We need a control transformer for the shops that build machine control cabinets. It takes 240 or 480 V at 60 Hz and gives 24 V at 150 VA for contactors, relays and lamps. The electrician sets it for the supply on site, with just a screwdriver. We want the fuses on the unit: one in each supply line and one in the output, all 10.3 x 38.1 mm cartridges (length ±0.8). The supply places must refuse everything but class CC, which has a 6.35 mm nose, 3.2 mm long, on one cap. The output place takes either kind. A fuse should come out with a pull of 60 N or less.

Everything has to fit in 125 x 125 x 125 mm and weigh under 3 kg. Back plates have tapped holes for M4 or No. 10 screws, 79.5 mm apart across and anywhere from 72 to 78 mm front to back. There must be an M4 earth connection. Wires to the fuses are 14 to 10 AWG copper, tightened to 2.8 N m, and people lean on the other terminals' screws with 100 N. The output should be 24 V within 5% at full load and no more than 26.4 V with no load. Cabinet air reaches 40 °C, and the windings may rise 55 °C above that. Supply and output must stand 3 kV between them. The cabinet guards the live parts, but keep bare ones 3 mm from earthed steel and from the next pole.

Plan on 20,000 a year at about $40 each to make, labour included. We stamp, mould and wind small electrical gear. Our press dies give one piece a stroke, and bench labour is what we're always short of.

The designer's answer:

**What 150 VA means inside a 125 mm cube**

The output current is 150/24 = 6.25 A. The supply current is 0.31 A at 480 V or 0.63 A at 240 V, before losses. These are small currents, so the flux and the room for copper set the size. The mechanical loads come from hands: 2.8 N m on a fuse terminal, 60 N on a fuse, 100 N on a terminal screw.

| Choice | Taken | Alternative | Why it loses |
|---|---|---|---|
| Core size | E and I sheets, 31.75 mm centre leg | 25.4 mm leg | Its window is 12.7 mm wide; tube and coil need 14.4 |
| | | 38.1 mm leg | Core 95.3 + base 1.5 + fuse block 32.1 = 128.9 mm high |
| Place of the fuses | On top of the core | Beside it | 95 + 60 = 155 mm wide |
| Two supplies | Two 240 V primaries and links | One tapped 480 V winding | The half used at 240 V needs 0.57 mm wire: 3 mm more build, with 1.3 mm free |
| Core joint | Butted stacks, welded | Sheets interleaved | Less magnetising current, but 80 pairs laid alternately at the bench |

**Flux and steel**

Eighty sheets of 0.5 mm make a 40 mm stack. With 564 turns for 240 V and a stacking factor of 0.97, the centre leg sees 240 / (4.44 × 60 × 564 × 0.03175 × 0.040 × 0.97) = 1.30 T. The outer legs are 15.4 mm wide, slightly under half the centre leg, and see 1.34 T. Ordinary M400-50A electrical steel takes that, with an estimated core loss of 7 W. Grain-oriented steel would lose less but works against the cost aim.

The I sheet stands 0.5 mm over the E at each end, which gives the weld a ledge. Welds lie only on outside edges, where they close no loop round the flux.

**Fitting the copper and keeping the sides apart**

Each primary is 0.40 mm wire in seven layers; the secondary is 60 turns of 1.7 mm in three. The open voltage is 240 × 60/564 = 25.5 V. With hot copper the secondary drops 6.25 A × 0.136 Ω = 0.85 V, and the primaries' drop takes about 0.6 V more, which leaves 24.1 V.

The finished coil clears the outer legs by 1.3 mm. Wire of 0.45 mm would need eight layers in each primary, 1.7 mm more in all. So the primaries stay at an estimated 2.8 A/mm² at 480 V, and about 3.0 in the inner one at 240 V, where the two share unequally. The secondary runs at 6.25/2.27 = 2.75 A/mm².

Three turns of creped tape lie between primaries and secondary and stretch up both flanges. The surface path is 3.2 mm of margin, 6.05 up the flange, 0.25 over the tape's edge and 2.5 of margin: 12 mm.

**Choosing the supply with a screwdriver**

The front terminals run H4, H2, H3, H1 at an even 15.8 mm pitch. One primary spans H1 and H2, the other H3 and H4. Joining H2 to H3 gives 480 V; joining H1 to H3 and H2 to H4 gives 240 V. One link shape fits all three places. Both links are stacked on H2 and H3 at 480 V, so none gets lost.

The terminals sit on a nylon board staked to the bobbin's top flange. For 100 N on a screw, the deck between two legs 27.5 mm apart bends with 460 N mm. Counting only 10 mm of its depth at 3.3 mm thick, that is about 26 MPa, well within glass-filled nylon. The insert's hole and the tang's slot take 6.5 of the deck's 19.6 mm, so more than those 10 are left. The same moulding serves the rear, where two of its four inserts stay empty: two spare inserts against a second mould.

**Refusing the wrong fuse**

In a supply bay, the left clip's tail stands up as an end stop 19.8 mm from the middle. At the right, a white rejection piece has a stepped slot with its shoulder 16.5 mm from the middle at the foot, and 16.7 at the top through draft. That leaves 36.3 to 36.5 mm. The shortest plain fuse is 37.3 mm and stays out. The longest class CC body without its nose is 35.7 mm and goes in. The output bay has two end stops 39.6 mm apart and takes the longest fuse, 38.9 mm.

**Holding the block against 2.8 N m**

The fuse block stands on six feet. One M4 stud and nut, in a well under the middle fuse, hold it to a bracket welded on the core. Two feet sit in slots of the bracket 63.6 mm apart, so a tightened screw puts 2.8/0.0636 = 44 N on each. An upright key lets the block on one way round only. Pulling an outer fuse with 60 N pries about the far feet and loads the stud with 60 × 38.1/19.05 = 120 N.

Phenolic keeps its shape under the clamped terminals. The clips' screws end in bosses closed by 1.8 mm of it, so no live screw faces the core.

**Pieces and how they are made**

| Piece | Material | Process and what it asks |
|---|---|---|
| E and I laminations | M400-50A, 0.5 mm | Stamped, coated; one piece a stroke, so the E's windows are scrap |
| Base, bracket | DC01, 1.52 mm | Stamped; varnished with earth faces masked |
| Bobbin | PA6-GF30 V0 | Injection moulded with two slides; draft in bore and flanges |
| Terminal boards | PA6-GF30 V0 | Moulded over brass inserts, heat staked |
| Terminals, links | Brass C260 | Stamped, tinned; terminals bent and staked |
| Fuse block | Phenolic | Pressed over six inserts in a straight pull; drafted walls |
| Fuse and rejection clips | Phosphor bronze, 0.61 mm | Stamped, formed, tinned; bend radii of at least two thicknesses |
| Clip springs | 301 wire, 0.7 mm | Bent from one wire |
| Rejection pieces | White melamine | Pressed; open slot |
| Window shields | Polyester film | Cut on a steel-rule die |

Wire, tapes, inserts, studs, nuts, screws and the fuse are bought. So are the M5 pressure screws with their captive plates.

**Order of assembly**

1. Clamp and weld the E stack on the base, which carries its earth stud.
2. Wind the bobbin. Thread the thin primary ends up through their closed slots, stake on the boards and solder the ends to their tabs. Put a window shield on each side.
3. Lower the coil over the centre leg, then close and weld the I stack and the bracket.
4. Cap the terminals, inserts and studs, dip in varnish and bake.
5. Lay the springs in the fuse block, fit clips, rejection pieces and screws, set it on the bracket, tighten its nut and connect the three fuse leads.
6. Add links, terminal screws and one 0.8 A fuse, which suits 480 V. The installer fits the others, and 1.6 A ones for 240 V. Test ratio, polarity and insulation.

**Check against the brief**

| Target | Verdict |
|---|---|
| 125 mm cube | Met: about 95 x 101 x 113 mm |
| Under 3 kg | Met by calculation: 2.71 kg |
| Mounting holes | Met: 5.2 x 9 mm slots on 79.6 x 75.4 mm centres take No. 10 screws from 71.2 to 79.6 mm front to back |
| M4 earth | Met, but its nut needs a ring spanner, as the core stands close |
| 24 V within 5%; 26.4 V open | Met by calculation: 24.4 V cold, 24.1 hot, 25.5 open |
| 55 °C rise | To be tested; estimated 53 °C from about 17 W |
| 3 kV | To be tested |
| 3 mm to steel and next pole | Met: about 12 mm through air to steel, 6 mm between poles |
| Supply set by screwdriver | Met: two links move under four slotted screws |
| Three fuses on the unit | Open: all three places are there, but only one fuse is in the model. The buyer must say whether we supply the other two |
| Class CC only in the supply bays | Met by calculation: the shortest plain fuse is 0.8 mm too long, and the longest class CC one has 0.6 mm to spare |
| Fuse out at 60 N | To be tested; estimated 26 to 50 N |
| 10 AWG at 2.8 N m | The plate opens 3.4 mm. Strength to be tested: with one wire the screw's neck sees an estimated 500 MPa, and the plate may settle. Buy a unit rated for this duty |
| 100 N on a terminal screw | To be tested: the board's deck sees about 26 MPa, but the bobbin's flange under it overhangs the coil by about 10 mm. Work out the flange's bending before release, and thicken it if it falls short |
| $40 | Not costed: pieces and bench time must be priced at 20,000 a year. It is served by butted stacks, ordinary electrical steel and one board mould |

The window scrap is 2 × 15.9 × 47.6 mm a sheet, about 0.47 kg a transformer. That is the price of dies that give one piece a stroke.

design.py (build123d, millimetres) builds the pieces and their assembly, and ends with product, the parts list, where each made piece names the folder of its shop programs. Part 1 of 2:

FILE: design.py
"""Open control transformer, 150 VA, 240/480 V to 24 V at 60 Hz, with a three-pole fuse block on top."""
from math import copysign, cos, radians, sin, tan

from build123d import *


# Core: 1.3 T in the centre leg
LEG = 31.75
YOKE, CORE_W, E_H = LEG / 2, 3 * LEG, 2 * LEG
E_W = CORE_W - 1  # the I stands over at each end, as a ledge for the weld
LAM_T, LAMS = 0.5, 80  # stacked to height within one sheet
STACK = LAMS * LAM_T
CORE_HOLE, CORE_HOLE_X, WINDOW_R = 5.2, (CORE_W - YOKE) / 2, 0.4

# Base: slots for M4 or No. 10 screws
PLATE_T, BASE_D, BASE_R = 1.52, 88.5, 1
WAIST_W, WAIST_D, WAIST_RAMP = 89.5, 41.5, 4.5
SLOT_W, SLOT_L, SLOT_XS, SLOT_Y = 5.2, 9, (32.2, 39.8), 37.7
VENT_L, VENT_W = 48.5, 4.5
EARTH_AT, EARTH_WASHER_T = (41, 26), 0.8  # M4 stud for the installer's earth wire, behind the core
CORE_TOP = PLATE_T + E_H + YOKE

# Bobbin
BOBBIN_H, FLANGE_T, FLANGE_W = 47.1, 1.8, 62.4
BORE_W, BORE_D, BORE_LEAD_IN, TUBE_T, DRAFT = LEG + 0.4, STACK + 0.7, 0.5, 1.2, 0.6
LOW_FLANGE_D, LOW_FLANGE_R = 92.8, 14
TOP_FLANGE_W, TOP_FLANGE_D, TOP_FLANGE_R, FLANGE_NECK = 64.8, 100, 4, 48
LEAD_SLOT_W, LEAD_SLOT_L, LEAD_SLOT_X, LEAD_SLOT_Y = 3, 7, 11, -27.2  # in front, over the primaries only
OPEN_SLOT_X, OPEN_SLOT_Y = 17, 40.5  # behind, outside the coil and open to the edge, for the stiff secondary
PAD_W, PAD_FROM, PAD_TO, PAD_H = 56, 21.2, 27.6, 1.2  # stiffens the flange behind each terminal board
BOBBIN_Z = PLATE_T + YOKE
BOBBIN_TOP = BOBBIN_Z + BOBBIN_H

# Coil: two 240 V primaries (H1-H2, H3-H4), linked in series for 480 V; the secondary gives 25.5 V open and 24.1 V at 6.25 A
# Each layer lies between two builds over the tube
PRIMARY_TURNS, PRIMARY_WIRE, SECONDARY_TURNS, SECONDARY_WIRE = 564, 0.4, 60, 1.7  # 7 layers of 0.44, and 3 of 1.77, over the enamel
BUILDS = (0, 3.2, 3.3, 6.5, 6.95, 12.55, 12.85, 13.15)
INNER, INTERLAYER, OUTER, BARRIER, SECONDARY, WRAP, BAND = zip(BUILDS, BUILDS[1:])
BULGE = 1.4  # the wire bows out where it leaves the windows
COIL_H, ROOT_R = BOBBIN_H - 2 * FLANGE_T, 0.6
PRIMARY_MARGIN, SECONDARY_MARGIN, CUFF_T = 3.2, 2.5, 0.25  # 12 of creepage from primary to secondary
PRIMARY_H, SECONDARY_H = COIL_H - 2 * PRIMARY_MARGIN, COIL_H - 2 * (SECONDARY_MARGIN + CUFF_T)
BAND_H, BAND_Z = 5.5, 50.3
SHIELD_T, SHIELD_D, SHIELD_R = 0.25, 46.5, 1
COIL_Z = BOBBIN_Z + BOBBIN_H / 2

# Terminal board, heights from the top flange
BOARD_W, BOARD_FRONT, BOARD_REAR, STEP_Y = 64.2, -47.6, -28, -39.8
DECK_UNDER, SEAT_Z, LAND_Z, STEP_Z = 6.5, 9.8, 10.4, 11.2
END_LEG, MID_LEG, MID_LEG_D, GROOVE_W, NOTCH_Y = 2.6, 4, 12, 6.5, -32
LEAD_NOTCH, LEAD_NOTCH_D = [(-5.9, 0), (-2.6, 0), (-2.7, 2.6), (-3.7, 2.6)], 1.6  # left of each tab
PEG_D, PEG_HOLE, PEG_PROUD, PEG_HEAD, PEG_BOSS, PEG_X = 2.4, 2.8, 2.4, 4, 4.2, 29
PEGS = [(-PEG_X, -37), (0, -44), (PEG_X, -37)]
PITCH, SCREW_Y = 15.8, -43.5
TERMINAL_XS = [(k - 1.5) * PITCH for k in range(4)]  # H4, H2, H3, H1

# Terminals, links and their M3.5 screws
TERMINAL_T, TERMINAL_R, TERMINAL_W, TERMINAL_L = 1.21, 1, 6.8, 7.4
TAB_W, TAB_FLAT, NECK_W, NECK_AT, TIP_W, TIP_L = 4, 7.4, 2.2, 2.8, 3.2, 1.4
TANG_FLAT, TERMINAL_HOLE, STAKE_W, STAKE_T, PLAY = 3.5, 4, 5.2, 2.2, 0.3
BOARD_INSERT_AF, BOARD_INSERT_L = 5, 4
TANG_Y = TERMINAL_L / 2 + TERMINAL_R + TERMINAL_T / 2
SCREW_D, SCREW_PITCH, SCREW_L, BACKED_OUT = 3.5, 0.6, 8, 4.5
LINK_T, LINK_L, LINK_W, LINK_SLOT, LINK_R = 0.76, 22.6, 7, 4, 0.5
TERMINAL_Z = BOBBIN_TOP + SEAT_Z
TERMINAL_TOP = TERMINAL_Z + TERMINAL_T
TAB_Y, NECK_Z = SCREW_Y - TANG_Y, TERMINAL_Z - TERMINAL_R - TAB_FLAT + NECK_AT + 1

# Bracket under the fuse block
BRACKET_W, BRACKET_D, STUD_D, STUD_L, WASHER_T = 78, 30, 4, 10, 0.5
FOOT_SLOT_L, FOOT_SLOT_W = 7.7, 6.9
KEY_W, KEY_Y, KEY_R, KEY_FLAT, KEY_RELIEF = 3.2, 5.3, 0.8, 7.3, 1.6

# Fuse block, heights from the floor of its bays
FLOOR_Z, FLOOR_T, SKIRT = 93.4, 3.6, 6.2
BAY, WALL_T, WALL_H, BLOCK_L, SHOULDER_X, SHOULDER_Z, CROWN_X = 19.05, 3, 19.6, 79.4, 39, 13, 32.3
GAP_LOW, GAP_TOP, WALL_DRAFT = 12.2, 13.6, 1.4
BIB_TOP, BIB_LOW, BIB_H = 17.5, 14.7, 6.4
STAND_FROM, STAND_TO, STAND_H, CHEEK_H, CHEEK_GAP = 25.4, 37.8, 8, 13.6, 13
POST_FROM, POST_TO, POST_H = 23.1, 27.5, 15
SADDLE_TO, BUTTRESS_FROM, BUTTRESS_TO, BUTTRESS_H = 8.7, 20.5, 24.7, 15.5
FOOT_D, FOOT_H = 7, FLOOR_Z - SKIRT - CORE_TOP
WELL_W, WELL_D, WELL_DEPTH = 14, 16.2, 7.5
PAD_DEPTH = FLOOR_Z - CORE_TOP - PLATE_T
BLOCK_INSERT_AF, BLOCK_INSERT_L, BLOCK_INSERT_DEEP = 8, 11, 9.6
FIX_X, FIX_D, FIX_L, FIX_HOLE, PILOT_D, BOSS_D, BOSS_FLOOR = 15.2, 2.9, 8, 3.1, 2.6, 7, 1.8  # the clips' screws

# Pressure screws, M5 at 2.8 N m, and their captive plates
CLAMP_X, CLAMP_D, CLAMP_PITCH, CLAMP_L, CLAMP_NECK_D, CLAMP_NECK_L = 31.8, 5, 0.8, 12, 4.2, 2.2
PRESSER_W, PRESSER_L, PRESSER_H, PRESSER_HOLE, RIDGE_W, HEEL_W, HEEL_H, ARCH_H = 12.4, 10, 2.6, 4.7, 1.6, 0.8, 0.5, 1.5
LARGEST_WIRE, CONDUCTOR, LEAD_D, PRESSER_TILT = 3, 1.5, 2.4, 4  # 10 AWG; a thin-wall 14 AWG 600 V fuse lead, and the plate's tilt on it

# Fuse, class CC or midget 10.3 x 38.1 +-0.8 (UL 248), and its clips
FUSE_D, FUSE_L, FUSE_Z, BARREL_D, CAP_L, NOSE_D, NOSE_L = 10.3, 38.1, 11.5, 9.7, 9.5, 6.35, 3.2
CLIP_T, CLIP_R, CLIP_FLAT, HUG, FLARE, LIP = 0.61, 1.25, 0.65, 18, 22, 1.4
SHORT_LIP = 0.8  # spreads clear of the rejection piece as the cap passes
CLIP_FROM, STEP_FROM, STEP_TO = 9.5, 4.5, 7.5  # between these heights a leaf goes from its root's width to its lip's
PLAIN_LEAF, NARROW_LEAF = (17.4, 10, 20.4), (16, 12, 16)  # where the root ends, and where the lip begins and ends
STOP_X, STOP_H, FOLD_R = 19.8, 18, 1.85
RISER_X, TAIL_END, TAIL_R, TAIL_HOLE = 24.7, 36, 1, 5.8
MID_R, FOLD, SEAT_R = CLIP_R + CLIP_T / 2, FOLD_R + CLIP_T / 2, (FUSE_D + CLIP_T) / 2
SPINE = (SEAT_R + MID_R) * cos(radians(HUG)) - CLIP_FLAT * sin(radians(HUG)) - 2 * MID_R
KNEE_Z = FUSE_Z - (SEAT_R + MID_R) * sin(radians(HUG)) - CLIP_FLAT * cos(radians(HUG))
LIP_Y = SPINE + 2 * MID_R - CLIP_R * cos(radians(FLARE)) + LIP * sin(radians(FLARE))
SPRING_X, SPRING_WIRE, SPRING_R, SPRING_LEG, SPRING_END = 12.7, 0.7, 1.2, 16.2, 1.6
SPRING_SPAN = LIP_Y + SPRING_WIRE / 2 - SPRING_R
REJECT_FROM, REJECT_TO, REJECT_W, REJECT_H = 14.6, 22.8, 16, 17.6
CAP_SLOT_W, CAP_SLOT_TO, NOSE_SLOT_W, NOSE_SLOT_TO = 12.8, 16.5, 7.2, 20.2  # 36.3 from the end stop: too short for a plain fuse
TOE_FROM, TOE_T = 11.5, 1.6

# Bent strips as runs of (flat, bend angle, inside radius)
TERMINAL_RUNS = [(TAB_FLAT, -90, TERMINAL_R), (TERMINAL_L, -90, TERMINAL_R), (TANG_FLAT, 0, 0)]
KEY_RUNS = [(KEY_Y, 90, KEY_R), (KEY_FLAT, 0, 0)]
LEAF_RUNS = [(SPINE, 90, CLIP_R), (KNEE_Z - CLIP_T - CLIP_R, -HUG, CLIP_R), (CLIP_FLAT, 2 * HUG, FUSE_D / 2),
             (CLIP_FLAT, -HUG - FLARE, CLIP_R), (LIP, 0, 0)]
SHORT_LEAF_RUNS = LEAF_RUNS[:-1] + [(SHORT_LIP, 0, 0)]
STOP_RUNS = [(STOP_X - FOLD_R - CLIP_FROM, 90, FOLD_R), (STOP_H - CLIP_T - 2 * FOLD, -90, FOLD_R), (CLIP_FLAT, -90, FOLD_R),
             (STOP_H - STAND_H - CLIP_T - 2 * FOLD, 90, FOLD_R), (TAIL_END - STOP_X - CLIP_T / 2 - CLIP_FLAT - 3 * FOLD, 0, 0)]
RISER_RUNS = [(RISER_X - FOLD - CLIP_FROM, 90, FOLD_R), (STAND_H - 2 * FOLD, -90, FOLD_R), (TAIL_END - RISER_X - FOLD, 0, 0)]

# L1 runs through the front bay to H1, L2 through the middle one to H4, and X1 through the rear one to the load, which returns to X2
BAYS = (-BAY, 0, BAY)  # only the middle one holds its fuse: the installer fills the other two
PLAIN_ENDS = [(-1, y) for y in BAYS] + [(1, BAY)]
REJECT_ENDS = [(1, -BAY), (1, 0)]
ENDS = PLAIN_ENDS + REJECT_ENDS
FIXINGS = [(side * FIX_X, y) for side, y in ENDS]
BOARD_INSERTS = [Pos(x, SCREW_Y, SEAT_Z) for x in TERMINAL_XS]
BLOCK_INSERTS = [Location((side * CLAMP_X, y, STAND_H), (0, 0, 30)) for side, y in ENDS]
UP, DOWN = (Align.CENTER, Align.CENTER, Align.MIN), (Align.CENTER, Align.CENTER, Align.MAX)


def both(xs):
    return [side * x for x in xs for side in (-1, 1)]


def span(x0, x1, y0, y1, mode=Mode.ADD):
    """A rectangle between its edges."""
    return Polygon((x0, y0), (x1, y0), (x1, y1), (x0, y1), align=None, mode=mode)


def strip(start, heading, runs, thickness):
    """The section of a bent strip, about its middle line."""
    with BuildSketch() as section:
        with BuildLine():
            for flat, angle, radius in runs:
                line = PolarLine(start, flat, heading)
                if angle:
                    start, heading = JernArc(line @ 1, line % 1, radius + thickness / 2, angle) @ 1, heading + angle
        trace(line_width=thickness)
    return section.sketch


def coil_outline(build):
    """The plan of the coil at a build over the bobbin's tube."""
    w, d, sag = BORE_W / 2 + TUBE_T + build, BORE_D / 2 + TUBE_T + 0.3 + BULGE * build, 0.3 + 0.2 * build
    with BuildSketch() as plan:
        with BuildLine():
            ThreePointArc((-w, d - sag), (0, d), (w, d - sag))
            Line((w, d - sag), (w, sag - d))
            ThreePointArc((w, sag - d), (0, -d), (-w, sag - d))
            Line((-w, sag - d), (-w, d - sag))
        make_face()
        fillet(plan.vertices(), TUBE_T + build)
    return plan.sketch


def make_e_lamination():
    with BuildPart() as lamination:
        with BuildSketch():
            span(-E_W / 2, E_W / 2, 0, E_H)
            with Locations([(x, E_H) for x in both([LEG - YOKE / 2])]):
                RectangleRounded(YOKE, 2 * (E_H - YOKE), WINDOW_R, mode=Mode.SUBTRACT)
            with Locations([(x, YOKE / 2) for x in both([CORE_HOLE_X])]):
                Circle(CORE_HOLE / 2, mode=Mode.SUBTRACT)
        extrude(amount=LAM_T)
    return lamination.part


def make_i_lamination():
    with BuildPart() as lamination:
        with BuildSketch():
            span(-CORE_W / 2, CORE_W / 2, 0, YOKE)
            with Locations([(x, YOKE / 2) for x in both([CORE_HOLE_X])]):
                Circle(CORE_HOLE / 2, mode=Mode.SUBTRACT)
        extrude(amount=LAM_T)
    return lamination.part


def base_corners():
    """The waist leaves room for a fillet weld under each side of the core."""
    quarter = [(WAIST_W / 2, WAIST_D / 2), (CORE_W / 2, WAIST_D / 2 + WAIST_RAMP), (CORE_W / 2, BASE_D / 2)]
    half = quarter + [(-x, y) for x, y in quarter[::-1]]
    return half + [(-x, -y) for x, y in half]


def make_base():
    with BuildPart() as base:
        with BuildSketch() as plan:
            Polygon(*base_corners(), align=None)
            fillet(plan.vertices(), BASE_R)
            with Locations([(x, y) for x in both(SLOT_XS) for y in both([SLOT_Y])]):
                SlotOverall(SLOT_L, SLOT_W, rotation=90, mode=Mode.SUBTRACT)
            with Locations([(0, y) for y in both([SLOT_Y])]):
                SlotOverall(VENT_L, VENT_W, mode=Mode.SUBTRACT)
            with Locations(EARTH_AT):
                Circle(STUD_D / 2, mode=Mode.SUBTRACT)
        extrude(amount=PLATE_T)
    return base.part


def winding_space():
    """The room between the flanges opens toward the sides, where the mould's slides leave."""
    inner, rise = BOBBIN_H / 2 - FLANGE_T, 2 * LEG * tan(radians(DRAFT))
    with BuildPart() as room:
        with BuildSketch(Plane.XZ):
            Polygon((0, -inner), (2 * LEG, -inner - rise), (2 * LEG, inner + rise), (0, inner), align=None)
            mirror(about=Plane.YZ)
        extrude(amount=TOP_FLANGE_D, both=True)
    return room.part


def make_bobbin():
    top = BOBBIN_H / 2
    with BuildPart() as bobbin:
        with BuildSketch(Plane.XY.offset(-top)):
            RectangleRounded(FLANGE_W, LOW_FLANGE_D, LOW_FLANGE_R)
        extrude(amount=FLANGE_T)
        with BuildSketch(Plane.XY.offset(top - FLANGE_T)):
            RectangleRounded(TOP_FLANGE_W, TOP_FLANGE_D, TOP_FLANGE_R)
            Rectangle(TOP_FLANGE_W, FLANGE_NECK, mode=Mode.SUBTRACT)
            Rectangle(FLANGE_W, FLANGE_NECK)
            with Locations([(x, side * y) for x, y in PEGS for side in (-1, 1)]):
                Circle(PEG_HOLE / 2, mode=Mode.SUBTRACT)
        extrude(amount=FLANGE_T)
        with BuildSketch(Plane.XY.offset(top)):
            span(-PAD_W / 2, PAD_W / 2, PAD_FROM, PAD_TO)
            mirror(about=Plane.XZ)
        extrude(amount=PAD_H, taper=15)
        with BuildSketch(Plane.XY.offset(top)):
            with Locations([(x, LEAD_SLOT_Y) for x in both([LEAD_SLOT_X])]):
                SlotOverall(LEAD_SLOT_L, LEAD_SLOT_W, rotation=90)
            with Locations([(x, TOP_FLANGE_D / 2) for x in both([OPEN_SLOT_X])]):
                SlotCenterToCenter(TOP_FLANGE_D - 2 * OPEN_SLOT_Y, LEAD_SLOT_W, rotation=90)
        extrude(amount=FLANGE_T, both=True, mode=Mode.SUBTRACT)
        add(winding_space(), mode=Mode.SUBTRACT)
        extrude(coil_outline(0), amount=top, both=True)
        fillet(bobbin.edges(Select.NEW).filter_by_position(Axis.Z, 1 - top, top - 1).filter_by(Axis.Z, reverse=True), ROOT_R)
        with BuildSketch():
            Rectangle(BORE_W, BORE_D)
        extrude(amount=top, both=True, taper=-DRAFT, mode=Mode.SUBTRACT)
        chamfer(bobbin.faces().sort_by(Axis.Z)[0].inner_wires()[0].edges(), BORE_LEAD_IN)
    return bobbin.part


def make_layer(builds, height):
    """A winding or a tape as it lies on the bobbin."""
    with BuildPart() as layer:  # its turns are one solid
        with BuildSketch():
            add(coil_outline(builds[1]))
            add(coil_outline(builds[0]), mode=Mode.SUBTRACT)
        extrude(amount=height / 2, both=True)
    return layer.part


def make_inner_margin():
    """It lies in the round corner between tube and flange."""
    with BuildPart() as margin:
        add(make_layer(INNER, PRIMARY_MARGIN))
        chamfer(margin.faces().sort_by(Axis.Z)[-1].inner_wires()[0].edges(), ROOT_R)
    return margin.part


def make_barrier():
    """Its creped edges stretch up the flanges unslit, past the whole depth of the secondary."""
    with BuildPart() as barrier:
        add(make_layer((BARRIER[0], SECONDARY[1]), COIL_H))
        add(make_layer(SECONDARY, COIL_H - 2 * CUFF_T), mode=Mode.SUBTRACT)
    return barrier.part


def make_insert(d, across, length, depth):
    """A moulded-in brass insert, its face at z = 0: the hexagon takes the torque and the groove the pull."""
    with BuildPart() as insert:
        with BuildSketch():
            RegularPolygon(across / 2, 6, major_radius=False)
        extrude(amount=-length)
        with BuildSketch(Plane.XY.offset(-0.3 * length)):
            Circle(across)
            Circle((across + d) / 4, mode=Mode.SUBTRACT)
        extrude(amount=-length / 4, mode=Mode.SUBTRACT)
        if depth:
            Hole(d / 2, depth)
    return insert.part


def make_board_insert(depth=BOARD_INSERT_L):
    return make_insert(SCREW_D, BOARD_INSERT_AF, BOARD_INSERT_L, depth)


def make_block_insert(depth=BLOCK_INSERT_DEEP):
    return make_insert(CLAMP_D, BLOCK_INSERT_AF, BLOCK_INSERT_L, depth)


def make_window_shield():
    with BuildPart() as shield:
        with BuildSketch():
            RectangleRounded(BOBBIN_H, SHIELD_D, SHIELD_R)
        extrude(amount=SHIELD_T)
    return shield.part


def make_terminal_board(staked=True):
    half = BOARD_W / 2
    with BuildPart() as board:
        with BuildSketch(Plane.XY.offset(SEAT_Z)) as plan:
            span(-half, half, BOARD_FRONT, BOARD_REAR)
            fillet(plan.vertices().group_by(Axis.Y)[-1], 1.5)
        extrude(amount=-SEAT_Z, taper=1)
        extrude(plan.sketch, amount=STEP_Z - SEAT_Z)
        # three legs carry the deck; the leads run between them
        with BuildSketch():
            span(END_LEG - half, half - END_LEG, BOARD_FRONT - 1, BOARD_REAR + 1)
            span(-MID_LEG / 2, MID_LEG / 2, BOARD_FRONT - 1, BOARD_FRONT + MID_LEG_D, Mode.SUBTRACT)
            with Locations(PEGS[::2]):
                Circle(PEG_BOSS / 2, mode=Mode.SUBTRACT)
        extrude(amount=DECK_UNDER, taper=1, mode=Mode.SUBTRACT)
        with BuildSketch(Plane.XY.offset(DECK_UNDER)):  # cored behind and between the terminals
            span(GROOVE_W, PEG_X - PEG_BOSS / 2 - 0.5, SCREW_Y + TANG_Y + 2.3, BOARD_REAR - 2)
            span(PITCH - TERMINAL_W / 2, PITCH + TERMINAL_W / 2, SCREW_Y - 0.5, BOARD_REAR - 2)
            mirror(about=Plane.YZ)
        extrude(amount=1.6, taper=3, mode=Mode.SUBTRACT)
        with BuildSketch(Plane.XY.offset(LAND_Z)):
            span(-half, half, BOARD_FRONT, STEP_Y)
            span(-GROOVE_W / 2, GROOVE_W / 2, STEP_Y, BOARD_REAR)
        extrude(amount=STEP_Z, mode=Mode.SUBTRACT)
        with BuildSketch(Plane.XY.offset(DECK_UNDER)), Locations((0, BOARD_REAR)):
            SlotOverall(2 * (BOARD_REAR - NOTCH_Y), GROOVE_W - 0.5, rotation=90)
        extrude(amount=STEP_Z, taper=-1, mode=Mode.SUBTRACT)
        # each terminal has a channel against turning, an insert for its screw, a slot for its tang and a notch for its lead
        with BuildSketch(Plane.XY.offset(SEAT_Z)), Locations([(x, SCREW_Y) for x in TERMINAL_XS]):
            Rectangle(TERMINAL_W + 2 * PLAY, 2 * TANG_Y + TERMINAL_T + 2 * PLAY)
        extrude(amount=STEP_Z, mode=Mode.SUBTRACT)
        with Locations(BOARD_INSERTS):
            add(make_board_insert(depth=0), mode=Mode.SUBTRACT)
        with BuildSketch(Plane.XY.offset(SEAT_Z)), Locations([(x, SCREW_Y + TANG_Y) for x in TERMINAL_XS]):
            Rectangle(TAB_W + PLAY, TERMINAL_T + PLAY)
        extrude(amount=DECK_UNDER - SEAT_Z, mode=Mode.SUBTRACT)
        with BuildSketch(Plane.XY.offset(SEAT_Z)), Locations([(x, SCREW_Y + TANG_Y - 0.5) for x in TERMINAL_XS]):
            Rectangle(TAB_W + PLAY, TERMINAL_T + PLAY + 1)  # room for the tang's bend
        extrude(amount=-TERMINAL_R, mode=Mode.SUBTRACT)
        with BuildSketch(Plane.XZ.offset(-BOARD_FRONT)), Locations([(x, DECK_UNDER) for x in TERMINAL_XS]):
            Polygon(*LEAD_NOTCH, align=None)
        extrude(amount=-LEAD_NOTCH_D, mode=Mode.SUBTRACT)
        for x, y in PEGS:  # through the flange, and staked hot under it
            flange = FLANGE_T - abs(x) * tan(radians(DRAFT))
            with Locations((x, y)):
                Cylinder(PEG_D / 2, flange + PEG_PROUD * (not staked), align=DOWN)
            if staked:
                with Locations((x, y, -flange)):
                    Cylinder(PEG_HEAD / 2, PEG_PROUD * (PEG_D / PEG_HEAD) ** 2, align=DOWN)
    return board.part

def tab_corners():
    """One side of the solder tab as (half width, distance from its tip): the lead is wrapped round the neck."""
    return [(0.4, 0), (TIP_W / 2, TIP_L), (TIP_W / 2, NECK_AT), (NECK_W / 2, NECK_AT + 0.6), (NECK_W / 2, NECK_AT + 1.4), (TAB_W / 2, NECK_AT + 2.2)]


def make_terminal(staked=True):
    tip = -TERMINAL_R - TAB_FLAT
    side = [(x, tip + z) for x, z in tab_corners()] + [(TAB_W / 2, TERMINAL_T)]
    with BuildPart() as terminal:
        extrude(Plane.YZ * strip((-TANG_Y, tip), 90, TERMINAL_RUNS, TERMINAL_T), amount=TAB_W / 2, both=True)
        with BuildSketch(Plane.XZ):
            span(-TAB_W / 2, TAB_W / 2, tip, TERMINAL_T)
            Polygon(*side, *[(-x, z) for x, z in side[::-1]], align=None, mode=Mode.SUBTRACT)
        extrude(amount=TERMINAL_L, mode=Mode.SUBTRACT)
        with BuildSketch():
            RectangleRounded(TERMINAL_W, TERMINAL_L, TERMINAL_T / 2)
        extrude(amount=TERMINAL_T)
        Hole(TERMINAL_HOLE / 2)
        if staked:  # the tang's end is spread under the deck
            proud = TERMINAL_R + TANG_FLAT + DECK_UNDER - SEAT_Z
            with Locations((0, TANG_Y, DECK_UNDER - SEAT_Z)):
                Box(STAKE_W, STAKE_T, proud, align=DOWN, mode=Mode.SUBTRACT)
                Box(STAKE_W, STAKE_T, proud * TAB_W * TERMINAL_T / (STAKE_W * STAKE_T), align=DOWN)
    return terminal.part


def make_link():
    """The slots open to the rear, so that it slips under two slackened screws."""
    with BuildPart() as link:
        with BuildSketch():
            RectangleRounded(LINK_L, LINK_W, LINK_R)
            with Locations([(x, LINK_W / 2) for x in both([PITCH / 2])]):
                SlotCenterToCenter(LINK_W, LINK_SLOT, rotation=90, mode=Mode.SUBTRACT)
        extrude(amount=LINK_T)
    return link.part


def make_bracket():
    """The stud holds the fuse block down, two of its feet in the slots take the pressure screws' torque, and the key lets it on one way only."""
    with BuildPart() as bracket:
        with BuildSketch():
            Rectangle(BRACKET_W, BRACKET_D)
            with Locations((0, KEY_Y + BRACKET_D / 2)):
                Rectangle(KEY_W + 2 * KEY_RELIEF, BRACKET_D, mode=Mode.SUBTRACT)
            with Locations([(x, KEY_Y) for x in both([(KEY_W + KEY_RELIEF) / 2])]):
                Circle(KEY_RELIEF / 2, mode=Mode.SUBTRACT)
            with Locations([(x, 0) for x in both([CLAMP_X])]):
                SlotOverall(FOOT_SLOT_L, FOOT_SLOT_W, mode=Mode.SUBTRACT)
        extrude(amount=PLATE_T)
        extrude(Plane.YZ * strip((0, PLATE_T / 2), 0, KEY_RUNS, PLATE_T), amount=KEY_W / 2, both=True)
        Hole(STUD_D / 2)
    return bracket.part


def make_fuse_block():
    half, under = 1.5 * BAY, Plane.XY.offset(-SKIRT)
    clamps = [(side * CLAMP_X, y) for side, y in ENDS]
    with BuildPart() as block:
        # four walls, notched for a fuse puller
        with BuildSketch(under), GridLocations(0, BAY, 1, 4):
            Rectangle(BLOCK_L, WALL_T)
        extrude(amount=SKIRT + WALL_H, taper=WALL_DRAFT)
        with BuildSketch(Plane.XZ) as side_view:
            Polygon((0, -SKIRT), (BLOCK_L / 2, -SKIRT), (SHOULDER_X, SHOULDER_Z), (CROWN_X, WALL_H), (GAP_TOP / 2, WALL_H), (GAP_LOW / 2, 0), (0, 0), align=None)
            mirror(about=Plane.YZ)
            fillet([v for v in side_view.vertices() if v.Y > 1], 2.2)
            fillet([v for v in side_view.vertices() if abs(v.Y) < 1 < abs(v.X)], 1)
        extrude(amount=2 * BAY, both=True, mode=Mode.INTERSECT)
        # floor, terminal stands, and posts behind the rejection pieces
        with BuildSketch(under):
            span(-STAND_TO + 1, STAND_TO - 1, -half, half)
        extrude(amount=SKIRT)
        with BuildSketch(under):
            span(STAND_FROM, STAND_TO, -half, half)
            mirror(about=Plane.YZ)
        extrude(amount=SKIRT + CHEEK_H, taper=DRAFT)
        with BuildSketch():
            span(POST_FROM, POST_TO, -half, BAY / 2)
            with Locations([(POST_FROM, y) for _, y in REJECT_ENDS]):
                Rectangle(BAY, CHEEK_GAP + 0.6, mode=Mode.SUBTRACT)
        extrude(amount=POST_H, taper=DRAFT)
        # cheeks keep each pressure plate square; its screw runs in an insert under the clip's tail
        with BuildSketch(Plane.XY.offset(STAND_H)), Locations(clamps):
            Rectangle(BAY, CHEEK_GAP)
        extrude(amount=POST_H, taper=-1, mode=Mode.SUBTRACT)
        with BuildSketch(Plane.XZ):
            Polygon((STAND_FROM, STAND_H - FOLD_R), (STAND_FROM + FOLD_R, STAND_H), (STAND_FROM, STAND_H), align=None)
        relief = extrude(amount=CHEEK_GAP / 2, both=True, mode=Mode.PRIVATE)
        with Locations([(0, y) for _, y in REJECT_ENDS]):
            add(relief, mode=Mode.SUBTRACT)
        with Locations(BLOCK_INSERTS):
            add(make_block_insert(depth=0), mode=Mode.SUBTRACT)
        # two saddles seat each fuse and wall the live clips off from the stud; a buttress backs each end stop
        with BuildSketch():
            span(WELL_W / 2, SADDLE_TO, -half, half)
            mirror(about=Plane.YZ)
        extrude(amount=FUSE_Z - BARREL_D / 2, taper=DRAFT)
        for to, height in ((STAND_FROM + 1, STAND_H), (BUTTRESS_TO, BUTTRESS_H)):
            with BuildSketch(), Locations([(side * (BUTTRESS_FROM + to) / 2, y) for side, y in PLAIN_ENDS]):
                Rectangle(to - BUTTRESS_FROM, 2 * SPINE)
            extrude(amount=height, taper=DRAFT)
        # the underside is cored, with ribs between the poles
        with BuildSketch(under), GridLocations(0, BAY, 1, 3):
            RectangleRounded(2 * STAND_FROM, BAY - WALL_T - 0.4, 1.5)
        extrude(amount=SKIRT - FLOOR_T, taper=3, mode=Mode.SUBTRACT)
        # the clips' screws end in closed bosses, so that no live metal faces the core
        with BuildSketch(Plane.XY.offset(-FLOOR_T)), Locations(FIXINGS):
            Circle(BOSS_D / 2)
        extrude(amount=FLOOR_T - FIX_L - BOSS_FLOOR, taper=1)
        with BuildSketch(), Locations(FIXINGS):
            Circle(PILOT_D / 2)
        extrude(amount=-FIX_L, taper=DRAFT, mode=Mode.SUBTRACT)
        with BuildSketch():  # room for each spring under its clip
            with Locations([(side * SPRING_X, y) for side, y in PLAIN_ENDS]):
                Rectangle(2 * SPRING_R + SPRING_WIRE + PLAY, 2 * (LIP_Y + SPRING_WIRE + PLAY))
            with Locations(FIXINGS[:len(PLAIN_ENDS)]):
                Circle(FIX_D / 2 + 2 * PLAY)
        extrude(amount=-SPRING_WIRE - PLAY, mode=Mode.SUBTRACT)
        # six feet stand on the core
        with BuildSketch(under), Locations(clamps):
            Circle(FOOT_D / 2)
        extrude(amount=-FOOT_H, taper=2)
        with BuildSketch(Plane.XY.offset(-SKIRT - FOOT_H)), Locations(clamps):
            Circle(FOOT_D / 4)
        extrude(amount=FOOT_H + 1, taper=2, mode=Mode.SUBTRACT)
        for y in both([half]):  # a bib hangs from each outer wall
            with BuildSketch(under), Locations((0, y)):
                Rectangle(BIB_TOP, WALL_T)
            with BuildSketch(under.offset(-BIB_H)), Locations((0, y)):
                Rectangle(BIB_LOW, WALL_T - 0.2)
            loft()
        # the well under the middle fuse takes the stud and the key
        with BuildSketch(Plane.XY.offset(-FLOOR_T)):
            RectangleRounded(WELL_W + 2 * WALL_T, BAY + WALL_T + 1, 2)
        extrude(amount=FLOOR_T - PAD_DEPTH, taper=1)
        with BuildSketch():
            RectangleRounded(WELL_W, WELL_D, 0.5)
        extrude(amount=-WELL_DEPTH, taper=DRAFT, mode=Mode.SUBTRACT)
        with BuildSketch(Plane.XY.offset(-WELL_DEPTH)):
            Circle(STUD_D / 2 + PLAY)
            with Locations((0, (KEY_Y - PLAY + WELL_D / 2 - 0.15) / 2)):
                RectangleRounded(KEY_W + 3 * PLAY, WELL_D / 2 - 0.15 - KEY_Y + PLAY, 0.4)
        extrude(amount=-PAD_DEPTH, mode=Mode.SUBTRACT)
    return block.part


def make_clip(leaf, leaf_runs, tail_runs):
    """Two leaves hug the fuse's cap, and the tail runs out to the pressure screw."""
    root_to, lip_from, lip_to = leaf
    with BuildPart() as clip:
        extrude(Plane.YZ * strip((0, CLIP_T / 2), 0, leaf_runs, CLIP_T), amount=RISER_X, dir=(1, 0, 0))
        with BuildSketch(Plane.XZ):
            Polygon((CLIP_FROM, 0), (root_to, 0), (root_to, STEP_FROM), (lip_to, STEP_TO), (lip_to, WALL_H),
                    (lip_from, WALL_H), (lip_from, STEP_TO), (CLIP_FROM, STEP_FROM), align=None)
        extrude(amount=BAY, both=True, mode=Mode.INTERSECT)
        mirror(about=Plane.XZ)
        extrude(Plane.XZ * strip((CLIP_FROM, CLIP_T / 2), 0, tail_runs, CLIP_T), amount=SPINE, both=True)
        with BuildSketch(Plane.XY.offset(STAND_H)), Locations((CLAMP_X, 0)):
            RectangleRounded(2 * (TAIL_END - CLAMP_X), PRESSER_W, TAIL_R)
        extrude(amount=CLIP_T)
        with Locations((FIX_X, 0, CLIP_T)):
            Hole(FIX_HOLE / 2, CLIP_T)
        with Locations((CLAMP_X, 0, STAND_H + CLIP_T)):
            Hole(TAIL_HOLE / 2, CLIP_T)
    return clip.part


def make_fuse_clip():
    """Its tail rises across the fuse's end as a stop, and folds over the block's buttress."""
    return make_clip(PLAIN_LEAF, LEAF_RUNS, STOP_RUNS)


def make_rejection_clip():
    return make_clip(NARROW_LEAF, SHORT_LEAF_RUNS, RISER_RUNS)


def make_clip_spring():
    """A wire saddle that passes under the clip and backs each lip with a loop; the clip's screw goes between its ends."""
    with BuildPart() as spring:
        with BuildLine() as path:
            for side in (1, -1):
                tops = []
                for x, start in ((SPRING_R, SPRING_END), (-SPRING_R, 0)):
                    foot = Line((x, side * start, 0), (x, side * SPRING_SPAN, 0))
                    heel = TangentArc(foot @ 1, foot @ 1 + (0, side * SPRING_R, SPRING_R), tangent=foot % 1)
                    tops.append(Line(heel @ 1, heel @ 1 + (0, 0, SPRING_LEG)) @ 1)
                TangentArc(*tops, tangent=(0, 0, 1))
        with BuildSketch(Plane((SPRING_R, SPRING_END, 0), z_dir=(0, 1, 0))):
            Circle(SPRING_WIRE / 2)
        sweep(path=path.wire())
    return spring.part


def make_rejection_piece():
    """Only a class CC fuse, with a nose on its cap, goes down the stepped slot."""
    with BuildPart() as piece:
        with BuildSketch():
            span(REJECT_FROM, REJECT_TO, -REJECT_W / 2, REJECT_W / 2)
            span(0, CAP_SLOT_TO, -CAP_SLOT_W / 2, CAP_SLOT_W / 2, Mode.SUBTRACT)
            RectangleRounded(2 * NOSE_SLOT_TO, NOSE_SLOT_W, 1.2, mode=Mode.SUBTRACT)
        extrude(amount=REJECT_H, taper=DRAFT)
        with BuildSketch():  # the toe goes under the clip's screw
            span(TOE_FROM, NOSE_SLOT_TO + 1, -SPINE, SPINE)
            span(CAP_SLOT_TO + 0.1, NOSE_SLOT_TO + 1, -NOSE_SLOT_W / 2 - 1, NOSE_SLOT_W / 2 + 1)
        extrude(amount=TOE_T)
        with Locations((FIX_X, 0, TOE_T)):
            Hole(FIX_HOLE / 2, TOE_T)
    return piece.part


def make_pressure_plate():
    """It rocks under the head on its ridge: one heel stands on the tail, and the other keeps the wire in."""
    half = PRESSER_W / 2
    with BuildPart() as plate:
        with BuildSketch(Plane.YZ):
            Polygon((0, ARCH_H), (half - HEEL_W - 0.2, HEEL_H), (half - HEEL_W, 0), (half, 0), (half, ARCH_H),
                    (RIDGE_W / 2, PRESSER_H), (0, PRESSER_H), align=None)
            mirror(about=Plane.YZ)
        extrude(amount=PRESSER_L / 2, both=True)
        Hole(PRESSER_HOLE / 2)
    return plate.part


def make_screw(d, length, head_d, head_h, slotted=False):
    with BuildPart() as screw:
        Cylinder(head_d / 2, head_h, align=UP)
        fillet(screw.edges().sort_by(Axis.Z)[-1], 0.55 * head_h)
        Cylinder(d / 2, length, align=DOWN)
        chamfer(screw.edges().sort_by(Axis.Z)[0], 0.12 * d)
        with BuildSketch(Plane.XY.offset(head_h)):
            if slotted:
                Rectangle(head_d + 1, 0.3 * d, rotation=40)
            else:
                Rectangle(1.1 * d, 0.25 * d)
                Rectangle(0.25 * d, 1.1 * d)
        extrude(amount=-0.5 * head_h, taper=5, mode=Mode.SUBTRACT)
    return screw.part


def make_pressure_screw():
    """Its thread is rolled with the plate on its neck, and lifts the plate as it backs out."""
    with BuildPart() as screw:
        add(make_screw(CLAMP_D, CLAMP_L, 9.5, 3.7))
        with BuildSketch():
            Circle(CLAMP_D)
            Circle(CLAMP_NECK_D / 2, mode=Mode.SUBTRACT)
        extrude(amount=-CLAMP_NECK_L, mode=Mode.SUBTRACT)
    return screw.part


def make_nut(d, across, height):
    with BuildPart() as nut:
        with BuildSketch():
            RegularPolygon(across / 2, 6, major_radius=False)
            Circle(d / 2, mode=Mode.SUBTRACT)
        extrude(amount=height)
    return nut.part


def make_round(*profile):
    """A bought round part from its half section, as (radius, height)."""
    with BuildPart() as part:
        with BuildSketch(Plane.XZ):
            Polygon(*profile, align=None)
        revolve(axis=Axis.Z)
    return part.part


def lead(d, points, finish="black plastic"):
    points = [Vector(p) for p in points]
    runs = [(b - a).normalized() for a, b in zip(points, points[1:])]
    ways = [(a + b).normalized() for a, b in zip(runs[:1] + runs, runs + runs[-1:])]
    return {"d": d, "finish": finish, "through": [["frame", list(p), list(way)] for p, way in zip(points, ways)]}


def to_tab(x, face, z):
    """Under the terminal board at the front (face 1) or rear (-1), past the screw to the neck of its tab."""
    return [(x - face * SCREW_D, face * (SCREW_Y + SCREW_D), z), (x - face * SCREW_D, face * (SCREW_Y - 1), NECK_Z - 0.5),
            (x - face * NECK_W / 2, face * (TAB_Y + TERMINAL_T / 2), NECK_Z)]


def primary_end(builds, x):
    """A sleeved end of a primary, up through the margin and a slot in the flange."""
    slot_x, y = copysign(LEAD_SLOT_X, x), -(BORE_D / 2 + TUBE_T + BULGE * (builds[1] - 1))
    return lead(1.2, [(slot_x, y, z) for z in (COIL_Z + PRIMARY_H / 2 - 1, BOBBIN_TOP, BOBBIN_TOP + PAD_H + 0.8)] + to_tab(x, 1, BOBBIN_TOP + 2))


def secondary_end(x, finish):
    """The sleeved start comes out along the top margin and the finish up the outside; each is laid into an open slot."""
    low, margin = COIL_Z - SECONDARY_H / 2, COIL_Z + (SECONDARY_H + SECONDARY_MARGIN) / 2
    inside = [(-3.5, low + 1), (0.3, low + 5), (0.3, low + 9)] if finish else [(-7.5, margin - 2), (-3, margin)]
    path = [(copysign(OPEN_SLOT_X, x), OPEN_SLOT_Y + y, z) for y, z in inside + [(0.3, margin + 1.5), (0.3, BOBBIN_TOP + 1)]]
    return lead(LEAD_D, path + to_tab(x, -1, BOBBIN_TOP + 2))


def fuse_lead(bay, x, face):
    """From a right-hand pressure plate, under the fuse block and down behind its bib."""
    y, z, out = bay - face * (CLAMP_D / 2 + 1), FLOOR_Z + STAND_H + CLIP_T + CONDUCTOR / 2, STAND_TO + LEAD_D / 2 + PLAY
    run_y, run_z, drop_y = bay - face * (FOOT_D / 2 + 2), FLOOR_Z - SKIRT - LEAD_D / 2, -face * (STACK / 2 + 5)
    lane = drop_y if bay else BOSS_D / 2 + 2 - BAY
    down = [(CLAMP_X, y, z), (STAND_TO, y, z), (out, y, z - 3), (out, y, run_z + 1.5)]  # its end is stripped for the plate
    under = [(STAND_TO - 1, run_y, run_z - 1), (STAND_FROM, run_y, run_z), *[(u, lane, run_z) for u in (STAND_FROM - 3, FIX_X + 3, x / 4 + 7, x / 4 + 3)]]
    behind = [(x / 4, drop_y, run_z - 3), (x / 4, drop_y, NECK_Z + 2), (x / 2, face * (BOARD_REAR - 2), NECK_Z - 0.5)]
    return lead(LEAD_D, down + under + behind + to_tab(x, face, NECK_Z - 0.5))


def soldered_turns(x):
    """The tinned end of a primary, wrapped round its tab."""
    turn = [(-NECK_W / 2 - 0.5, 0), (0, -TERMINAL_T), (NECK_W / 2 + 0.5, 0), (0, TERMINAL_T)]
    return lead(1, [(x + u, TAB_Y + v, NECK_Z - 0.3 + 0.25 * k) for k, (u, v) in enumerate(turn + turn[:1])], "tin")


def copies(name, count, first=1):
    return [f"{name}-{k}" for k in range(first, first + count)]


def joint(name, kind, place, limits, **more):
    return {"name": name, "type": kind, "on": "frame", "moves": name, "at": list(place.position), "axis": [0, 0, 1], "range": list(limits), **more}


def put(names, way=(0, 0, 1), travel=40):
    return {"put": names, "from": list(way), "travel": travel}


if __name__ == "__main__":
    e_lamination, i_lamination, board, terminal, link = make_e_lamination(), make_i_lamination(), make_terminal_board(), make_terminal(), make_link()
    shield, clip, narrow_clip, spring = make_window_shield(), make_fuse_clip(), make_rejection_clip(), make_clip_spring()
    rejector, presser = make_rejection_piece(), make_pressure_plate()
    screw, clamp_screw, clip_screw = make_screw(SCREW_D, SCREW_L, 7, 2.1, slotted=True), make_pressure_screw(), make_screw(FIX_D, FIX_L, 5.6, 2.4)
    board_insert, block_insert, nut = make_board_insert(), make_block_insert(), make_nut(STUD_D, 7, 3.2)
    inner_margin, outer_margin, secondary_margin = make_inner_margin(), make_layer(OUTER, PRIMARY_MARGIN), make_layer(SECONDARY, SECONDARY_MARGIN)
    stud = make_round((0, 0), (STUD_D / 2, 0), (STUD_D / 2, STUD_L - 0.5), (STUD_D / 2 - 0.5, STUD_L), (0, STUD_L))
    washer, earth_washer = [make_round((2.15, 0), (4.5, 0), (4.5, t), (2.15, t)) for t in (WASHER_T, EARTH_WASHER_T)]
    cap_at, fuse_end = FUSE_L / 2 - CAP_L, FUSE_L / 2
    fuse_tube = make_round((0, -cap_at), (BARREL_D / 2, -cap_at), (BARREL_D / 2, cap_at), (0, cap_at))
    plain_cap = make_round((0, -fuse_end), (FUSE_D / 2, -fuse_end), (FUSE_D / 2, -cap_at), (0, -cap_at))
    nose_cap = make_round((0, cap_at), (FUSE_D / 2, cap_at), (FUSE_D / 2, fuse_end - NOSE_L), (NOSE_D / 2, fuse_end - NOSE_L), (NOSE_D / 2, fuse_end), (0, fuse_end))

    sheets = [STACK / 2 - k * LAM_T for k in range(LAMS)]
    sides = [Rot(0, 0, 0), Rot(0, 0, 180)]
    seats = [Pos(x, SCREW_Y, 0) for x in TERMINAL_XS] + [sides[1] * Pos(x, SCREW_Y, 0) for x in TERMINAL_XS[::3]]  # H4, H2, H3, H1, X1, X2
    lifts = [BACKED_OUT, 2 * LINK_T, 2 * LINK_T, BACKED_OUT, 0, 0]
    ends = [Pos(0, y, FLOOR_Z) * sides[side < 0] for side, y in ENDS]
    plain, rejecting = ends[:len(PLAIN_ENDS)], ends[len(PLAIN_ENDS):]
    tails = [end * Pos(CLAMP_X, 0, STAND_H + CLIP_T) for end in ends]
    heels = [0 if side < 0 else -1 if y > 0 else 1 for side, y in ENDS]  # on the right each plate rocks onto one heel, over a fuse lead

    pressers = [tail * Location((0, k * PRESSER_W / 2), (-k * PRESSER_TILT, 0, 0)) * Pos(0, -k * PRESSER_W / 2) for tail, k in zip(tails, heels)]
    heads = [tail * Pos(0, 0, PRESSER_H + abs(k) * (PRESSER_W + RIDGE_W) / 2 * sin(radians(PRESSER_TILT))) for tail, k in zip(tails, heels)]
    coil, fuse = Pos(0, 0, COIL_Z), Location((0, 0, FLOOR_Z + FUSE_Z), (0, 90, 0))
    flanges = [coil, coil * Rot(180, 0, 0)]

    assembly = Compound(children=[
        Location() * make_base(),  # Base-1
        *[Location((0, y, PLATE_T), (90, 0, 0)) * e_lamination for y in sheets],  # E lamination
        *[Location((0, y, PLATE_T + E_H), (90, 0, 0)) * i_lamination for y in sheets],  # I lamination
        coil * make_bobbin(),  # Bobbin-1
        *[flange * Pos(0, 0, (PRIMARY_H + PRIMARY_MARGIN) / 2) * inner_margin for flange in flanges],  # Inner margin tape
        coil * make_layer(INNER, PRIMARY_H),  # Inner primary winding-1
        coil * make_layer(INTERLAYER, COIL_H),  # Interlayer tape-1
        *[flange * Pos(0, 0, (PRIMARY_H + PRIMARY_MARGIN) / 2) * outer_margin for flange in flanges],  # Outer margin tape
        coil * make_layer(OUTER, PRIMARY_H),  # Outer primary winding-1
        coil * make_barrier(),  # Barrier tape-1
        *[flange * Pos(0, 0, (SECONDARY_H + SECONDARY_MARGIN) / 2) * secondary_margin for flange in flanges],  # Secondary margin tape
        coil * make_layer(SECONDARY, SECONDARY_H),  # Secondary winding-1
        coil * make_layer(WRAP, COIL_H),  # Outer wrap-1
        Pos(0, 0, BAND_Z) * make_layer(BAND, BAND_H),  # Tape band-1
        *[side * Location((FLANGE_W / 2, 0, COIL_Z), (0, 90, 0)) * shield for side in sides],  # Window shield
        *[side * Pos(0, 0, BOBBIN_TOP) * board for side in sides],  # Terminal board
        *[side * Pos(0, 0, BOBBIN_TOP) * place * board_insert for side in sides for place in BOARD_INSERTS],  # Board insert
        *[seat * Pos(0, 0, TERMINAL_Z) * terminal for seat in seats],  # Terminal
        *[Pos(0, SCREW_Y, TERMINAL_TOP + k * LINK_T) * link for k in range(2)],  # Link
        *[seat * Pos(0, 0, TERMINAL_TOP + lift) * screw for seat, lift in zip(seats, lifts)],  # Terminal screw
        Pos(0, 0, CORE_TOP) * make_bracket(),  # Bracket-1
        Pos(0, 0, CORE_TOP) * stud,  # Stud-1
        Pos(0, 0, FLOOR_Z) * make_fuse_block(),  # Fuse block-1
        Pos(0, 0, FLOOR_Z - WELL_DEPTH) * washer,  # Wave washer-1
        Pos(0, 0, FLOOR_Z - WELL_DEPTH + WASHER_T) * nut,  # Block nut, thread lock-1
        Pos(*EARTH_AT, 0) * stud,  # Earth stud-1
        Pos(*EARTH_AT, PLATE_T) * earth_washer,  # Earth washer-1
        Pos(*EARTH_AT, PLATE_T + EARTH_WASHER_T) * washer,  # Wave washer-2
        Pos(*EARTH_AT, PLATE_T + EARTH_WASHER_T + WASHER_T) * nut,  # Earth nut-1
        *[end * clip for end in plain],  # Fuse clip
        *[end * Pos(SPRING_X, 0, -SPRING_WIRE / 2) * spring for end in plain],  # Clip spring
        *[end * narrow_clip for end in rejecting],  # Rejection clip
        *[end * Pos(0, 0, CLIP_T) * rejector for end in rejecting],  # Rejection piece
        *[end * Pos(FIX_X, 0, CLIP_T + TOE_T * (end in rejecting)) * clip_screw for end in ends],  # Clip screw
        *[Pos(0, 0, FLOOR_Z) * place * block_insert for place in BLOCK_INSERTS],  # Block insert
        *[place * presser for place in pressers],  # Pressure plate
        *[place * clamp_screw for place in heads],  # Pressure screw
        fuse * fuse_tube,  # Fuse tube-1
        fuse * plain_cap,  # Fuse cap-1
        fuse * nose_cap,  # Fuse nose cap-1
    ])

    es, eyes = copies("E lamination", LAMS), copies("I lamination", LAMS)
    clips = copies("Fuse clip", 4) + copies("Rejection clip", 2)
    layers = ["Inner primary winding-1", "Interlayer tape-1", "Outer primary winding-1", "Barrier tape-1", "Secondary winding-1", "Outer wrap-1", "Tape band-1"]
    margins = {winding: copies(f"{winding.split()[0]} margin tape", 2) for winding in layers if "winding" in winding}
    cartridge = ["Fuse tube-1", "Fuse cap-1", "Fuse nose cap-1"]
    holders = [("Fuse clip-2", "Fuse cap-1", PLAIN_LEAF[-1], -1), ("Rejection clip-2", "Fuse nose cap-1", NARROW_LEAF[-1], 1)]
    (h4, h2, h3, h1), (x2, x1) = TERMINAL_XS, TERMINAL_XS[::3]
    screwed = list(zip([f"{name} screw" for name in ("H4", "H2", "H3", "H1", "X1", "X2")], copies("Terminal screw", 6), seats, lifts,
                       ["Terminal-1", "Link-2", "Link-2", "Terminal-4", "Terminal-5", "Terminal-6"]))
    field = list(zip(("L1", "L2", "load"), copies("Pressure screw", 3), copies("Pressure plate", 3), clips, tails))  # the installer's three wires
    per_mm, opened, clamp_out = 360 / SCREW_PITCH, (LARGEST_WIRE + 1) / CLAMP_PITCH * 360, CLAMP_L - PRESSER_H
    run_down = -BACKED_OUT * per_mm
    FUSE = "class CC time-delay fuse 10.3 x 38.1, 600 V 0.8 A"
    PRIMARY = f"enamelled copper wire {PRIMARY_WIRE} mm grade 1, {PRIMARY_TURNS} turns for 240 V"
    SEMS = "pan head terminal screw M5 x 12, class 8.8, with captive hardened wire clamp (SEMS), zinc plated"

    product = {
        "name": "Control transformer 150 VA with fuse block",
        "yearly": 20000,
        "pieces": {
            "Base": {"folder": "base", "material": "steel DC01", "finish": "#625d5c paint"},  # baked varnish, masked at the earth stud
            "E lamination": {"folder": "e_lamination", "material": "electrical steel M400-50A", "finish": "#74463c paint"},
            "I lamination": {"folder": "i_lamination", "material": "electrical steel M400-50A", "finish": "#74463c paint"},
            "Bobbin": {"folder": "bobbin", "material": "PA6-GF30 V0", "finish": "#45494c plastic"},
            "Inner primary winding": {"bought": PRIMARY, "material": "copper", "finish": "copper", "grams": 105},
            "Outer primary winding": {"bought": PRIMARY, "material": "copper", "finish": "copper", "grams": 125},
            "Secondary winding": {"bought": f"enamelled copper wire {SECONDARY_WIRE} mm grade 1, {SECONDARY_TURNS} turns for 24 V", "material": "copper", "finish": "copper", "grams": 280},
            "Interlayer tape": {"bought": f"polyester adhesive tape {COIL_H:g} x 0.05, 2 turns", "material": "PET", "finish": "yellow plastic", "grams": 1},
            **{f"{name} margin tape": {"bought": f"polyester mat margin tape {width} x 0.45, {turns} turns", "material": "PET", "finish": "white plastic", "grams": 2}
               for name, width, turns in (("Inner", PRIMARY_MARGIN, 7), ("Outer", PRIMARY_MARGIN, 7), ("Secondary", SECONDARY_MARGIN, 12))},
            "Barrier tape": {"bought": "creped polyester adhesive tape 55 x 0.15, 3 turns", "material": "PET", "finish": "yellow plastic", "grams": 6},
            "Outer wrap": {"bought": f"glass cloth adhesive tape {COIL_H:g} x 0.15, 2 turns", "material": "fabric", "finish": "#4b4f5a plastic", "grams": 4},
            "Tape band": {"bought": f"glass cloth adhesive tape {BAND_H} x 0.15, 2 turns", "material": "fabric", "finish": "#4b4f5a plastic", "grams": 1},
            "Window shield": {"folder": "window_shield", "material": "PET", "finish": "black plastic"},
            "Terminal board": {"folder": "terminal_board", "material": "PA6-GF30 V0", "finish": "#45494c plastic", "set": True},
            "Board insert": {"bought": "hexagon moulded-in insert M3.5 x 4, open", "material": "brass", "finish": "brass", "grams": 0.4,
                             "threads": [{"male": False, "d": SCREW_D, "pitch": SCREW_PITCH, "from": [0, 0, 0], "to": [0, 0, -BOARD_INSERT_L]}]},
            "Terminal": {"folder": "terminal", "material": "brass C260", "finish": "tin", "set": True},
            "Link": {"folder": "link", "material": "brass C260", "finish": "tin"},
            "Terminal screw": {"bought": "slotted pan head screw M3.5 x 8, ISO 1580, class 5.8, zinc plated", "material": "steel", "finish": "zinc steel", "grams": 1.2,
                               "threads": [{"male": True, "d": SCREW_D, "pitch": SCREW_PITCH, "from": [0, 0, 0], "to": [0, 0, -SCREW_L]}]},
            "Bracket": {"folder": "bracket", "material": "steel DC01", "finish": "#3a3838 paint"},  # baked varnish
            "Stud": {"bought": "STUD M4x10"},
            "Fuse block": {"folder": "fuse_block", "material": "bakelite", "finish": "#474c57 plastic"},
            "Wave washer": {"bought": "DIN137 M4"},
            "Block nut, thread lock": {"bought": "ISO4032 M4"},
            "Earth stud": {"bought": "STUD M4x10"},
            "Earth washer": {"bought": "ISO7089 M4"},
            "Earth nut": {"bought": "ISO4032 M4"},
            "Fuse clip": {"folder": "fuse_clip", "material": "phosphor bronze", "finish": "tin", "flexible": True},
            "Rejection clip": {"folder": "rejection_clip", "material": "phosphor bronze", "finish": "tin", "flexible": True},
            "Clip spring": {"folder": "clip_spring", "material": "stainless spring steel 301", "finish": "stainless steel", "flexible": True},
            "Rejection piece": {"folder": "rejection_piece", "material": "melamine", "finish": "#f4f2e6 plastic"},
            "Clip screw": {"bought": "pan head thread-cutting screw for thermosets 2.9 x 8, type BT, zinc plated", "material": "steel", "finish": "zinc steel", "grams": 0.6,
                           "threads": [{"male": True, "d": FIX_D, "pitch": -1.1, "from": [0, 0, 0], "to": [0, 0, -FIX_L]}]},
            "Block insert": {"bought": "hexagon moulded-in insert M5 x 11, blind", "material": "brass", "finish": "brass", "grams": 3,
                             "threads": [{"male": False, "d": CLAMP_D, "pitch": CLAMP_PITCH, "from": [0, 0, 0], "to": [0, 0, -BLOCK_INSERT_DEEP]}]},
            "Pressure plate": {"bought": SEMS, "material": "spring steel", "finish": "zinc steel", "grams": 1},
            "Pressure screw": {"bought": SEMS, "material": "bolt steel 23MnB4", "finish": "zinc steel", "grams": 3,  # 500 MPa at its rated torque on one wire
                               "threads": [{"male": True, "d": CLAMP_D, "pitch": CLAMP_PITCH, "from": [0, 0, -CLAMP_NECK_L], "to": [0, 0, -CLAMP_L]}]},
            "Fuse tube": {"bought": FUSE, "material": "melamine", "finish": "white plastic", "grams": 3},
            "Fuse cap": {"bought": FUSE, "material": "copper", "finish": "nickel", "grams": 2},
            "Fuse nose cap": {"bought": FUSE, "material": "copper", "finish": "nickel", "grams": 2},
        },
        # the right-hand pressure screws, on the maker's own leads, and the two nuts stay tight with the frame
        "bodies": {"frame": [], "fuse": cartridge, "links": copies("Link", 2), **{name: [copy] for name, copy, *_ in screwed},
                   **{f"{wire} screw": [copy] for wire, copy, *_ in field}, **{f"{wire} plate": [plate] for wire, _, plate, *_ in field}},
        "joins": [
            *[[e, "Base-1", "weld"] for e in es],  # TIG beads under the core, across the sheets
            *[[i, e, "weld"] for i, e in zip(eyes, es)],  # TIG beads under the two outer ledges only
            *[["Bracket-1", i, "weld"] for i, y in zip(eyes, sheets) if abs(y) < BRACKET_D / 2 - 2],
            ["Stud-1", "Bracket-1", "press"], ["Earth stud-1", "Base-1", "press"],
            *[["Bobbin-1", e, "glue"] for e in es],  # the baked varnish
            *[[f"Terminal board-{1 + k // 4}", name, "overmould"] for k, name in enumerate(copies("Board insert", 8))],
            *[[name, f"Terminal board-{1 + k // 4}", "stake"] for k, name in enumerate(copies("Terminal", 6))],
            *[[name, "Bobbin-1", "stake"] for name in copies("Terminal board", 2)],
            *[[outer, inner, "tie" if "winding" in outer else "glue"] for outer, inner in zip(layers, ["Bobbin-1"] + layers)],
            *[[name, inner, "glue"] for outer, inner in zip(layers, ["Bobbin-1"] + layers) for name in margins.get(outer, [])],
            *[[name, "Bobbin-1", "glue"] for name in copies("Window shield", 2)],
            *[["Fuse block-1", name, "overmould"] for name in copies("Block insert", 6)],
        ],
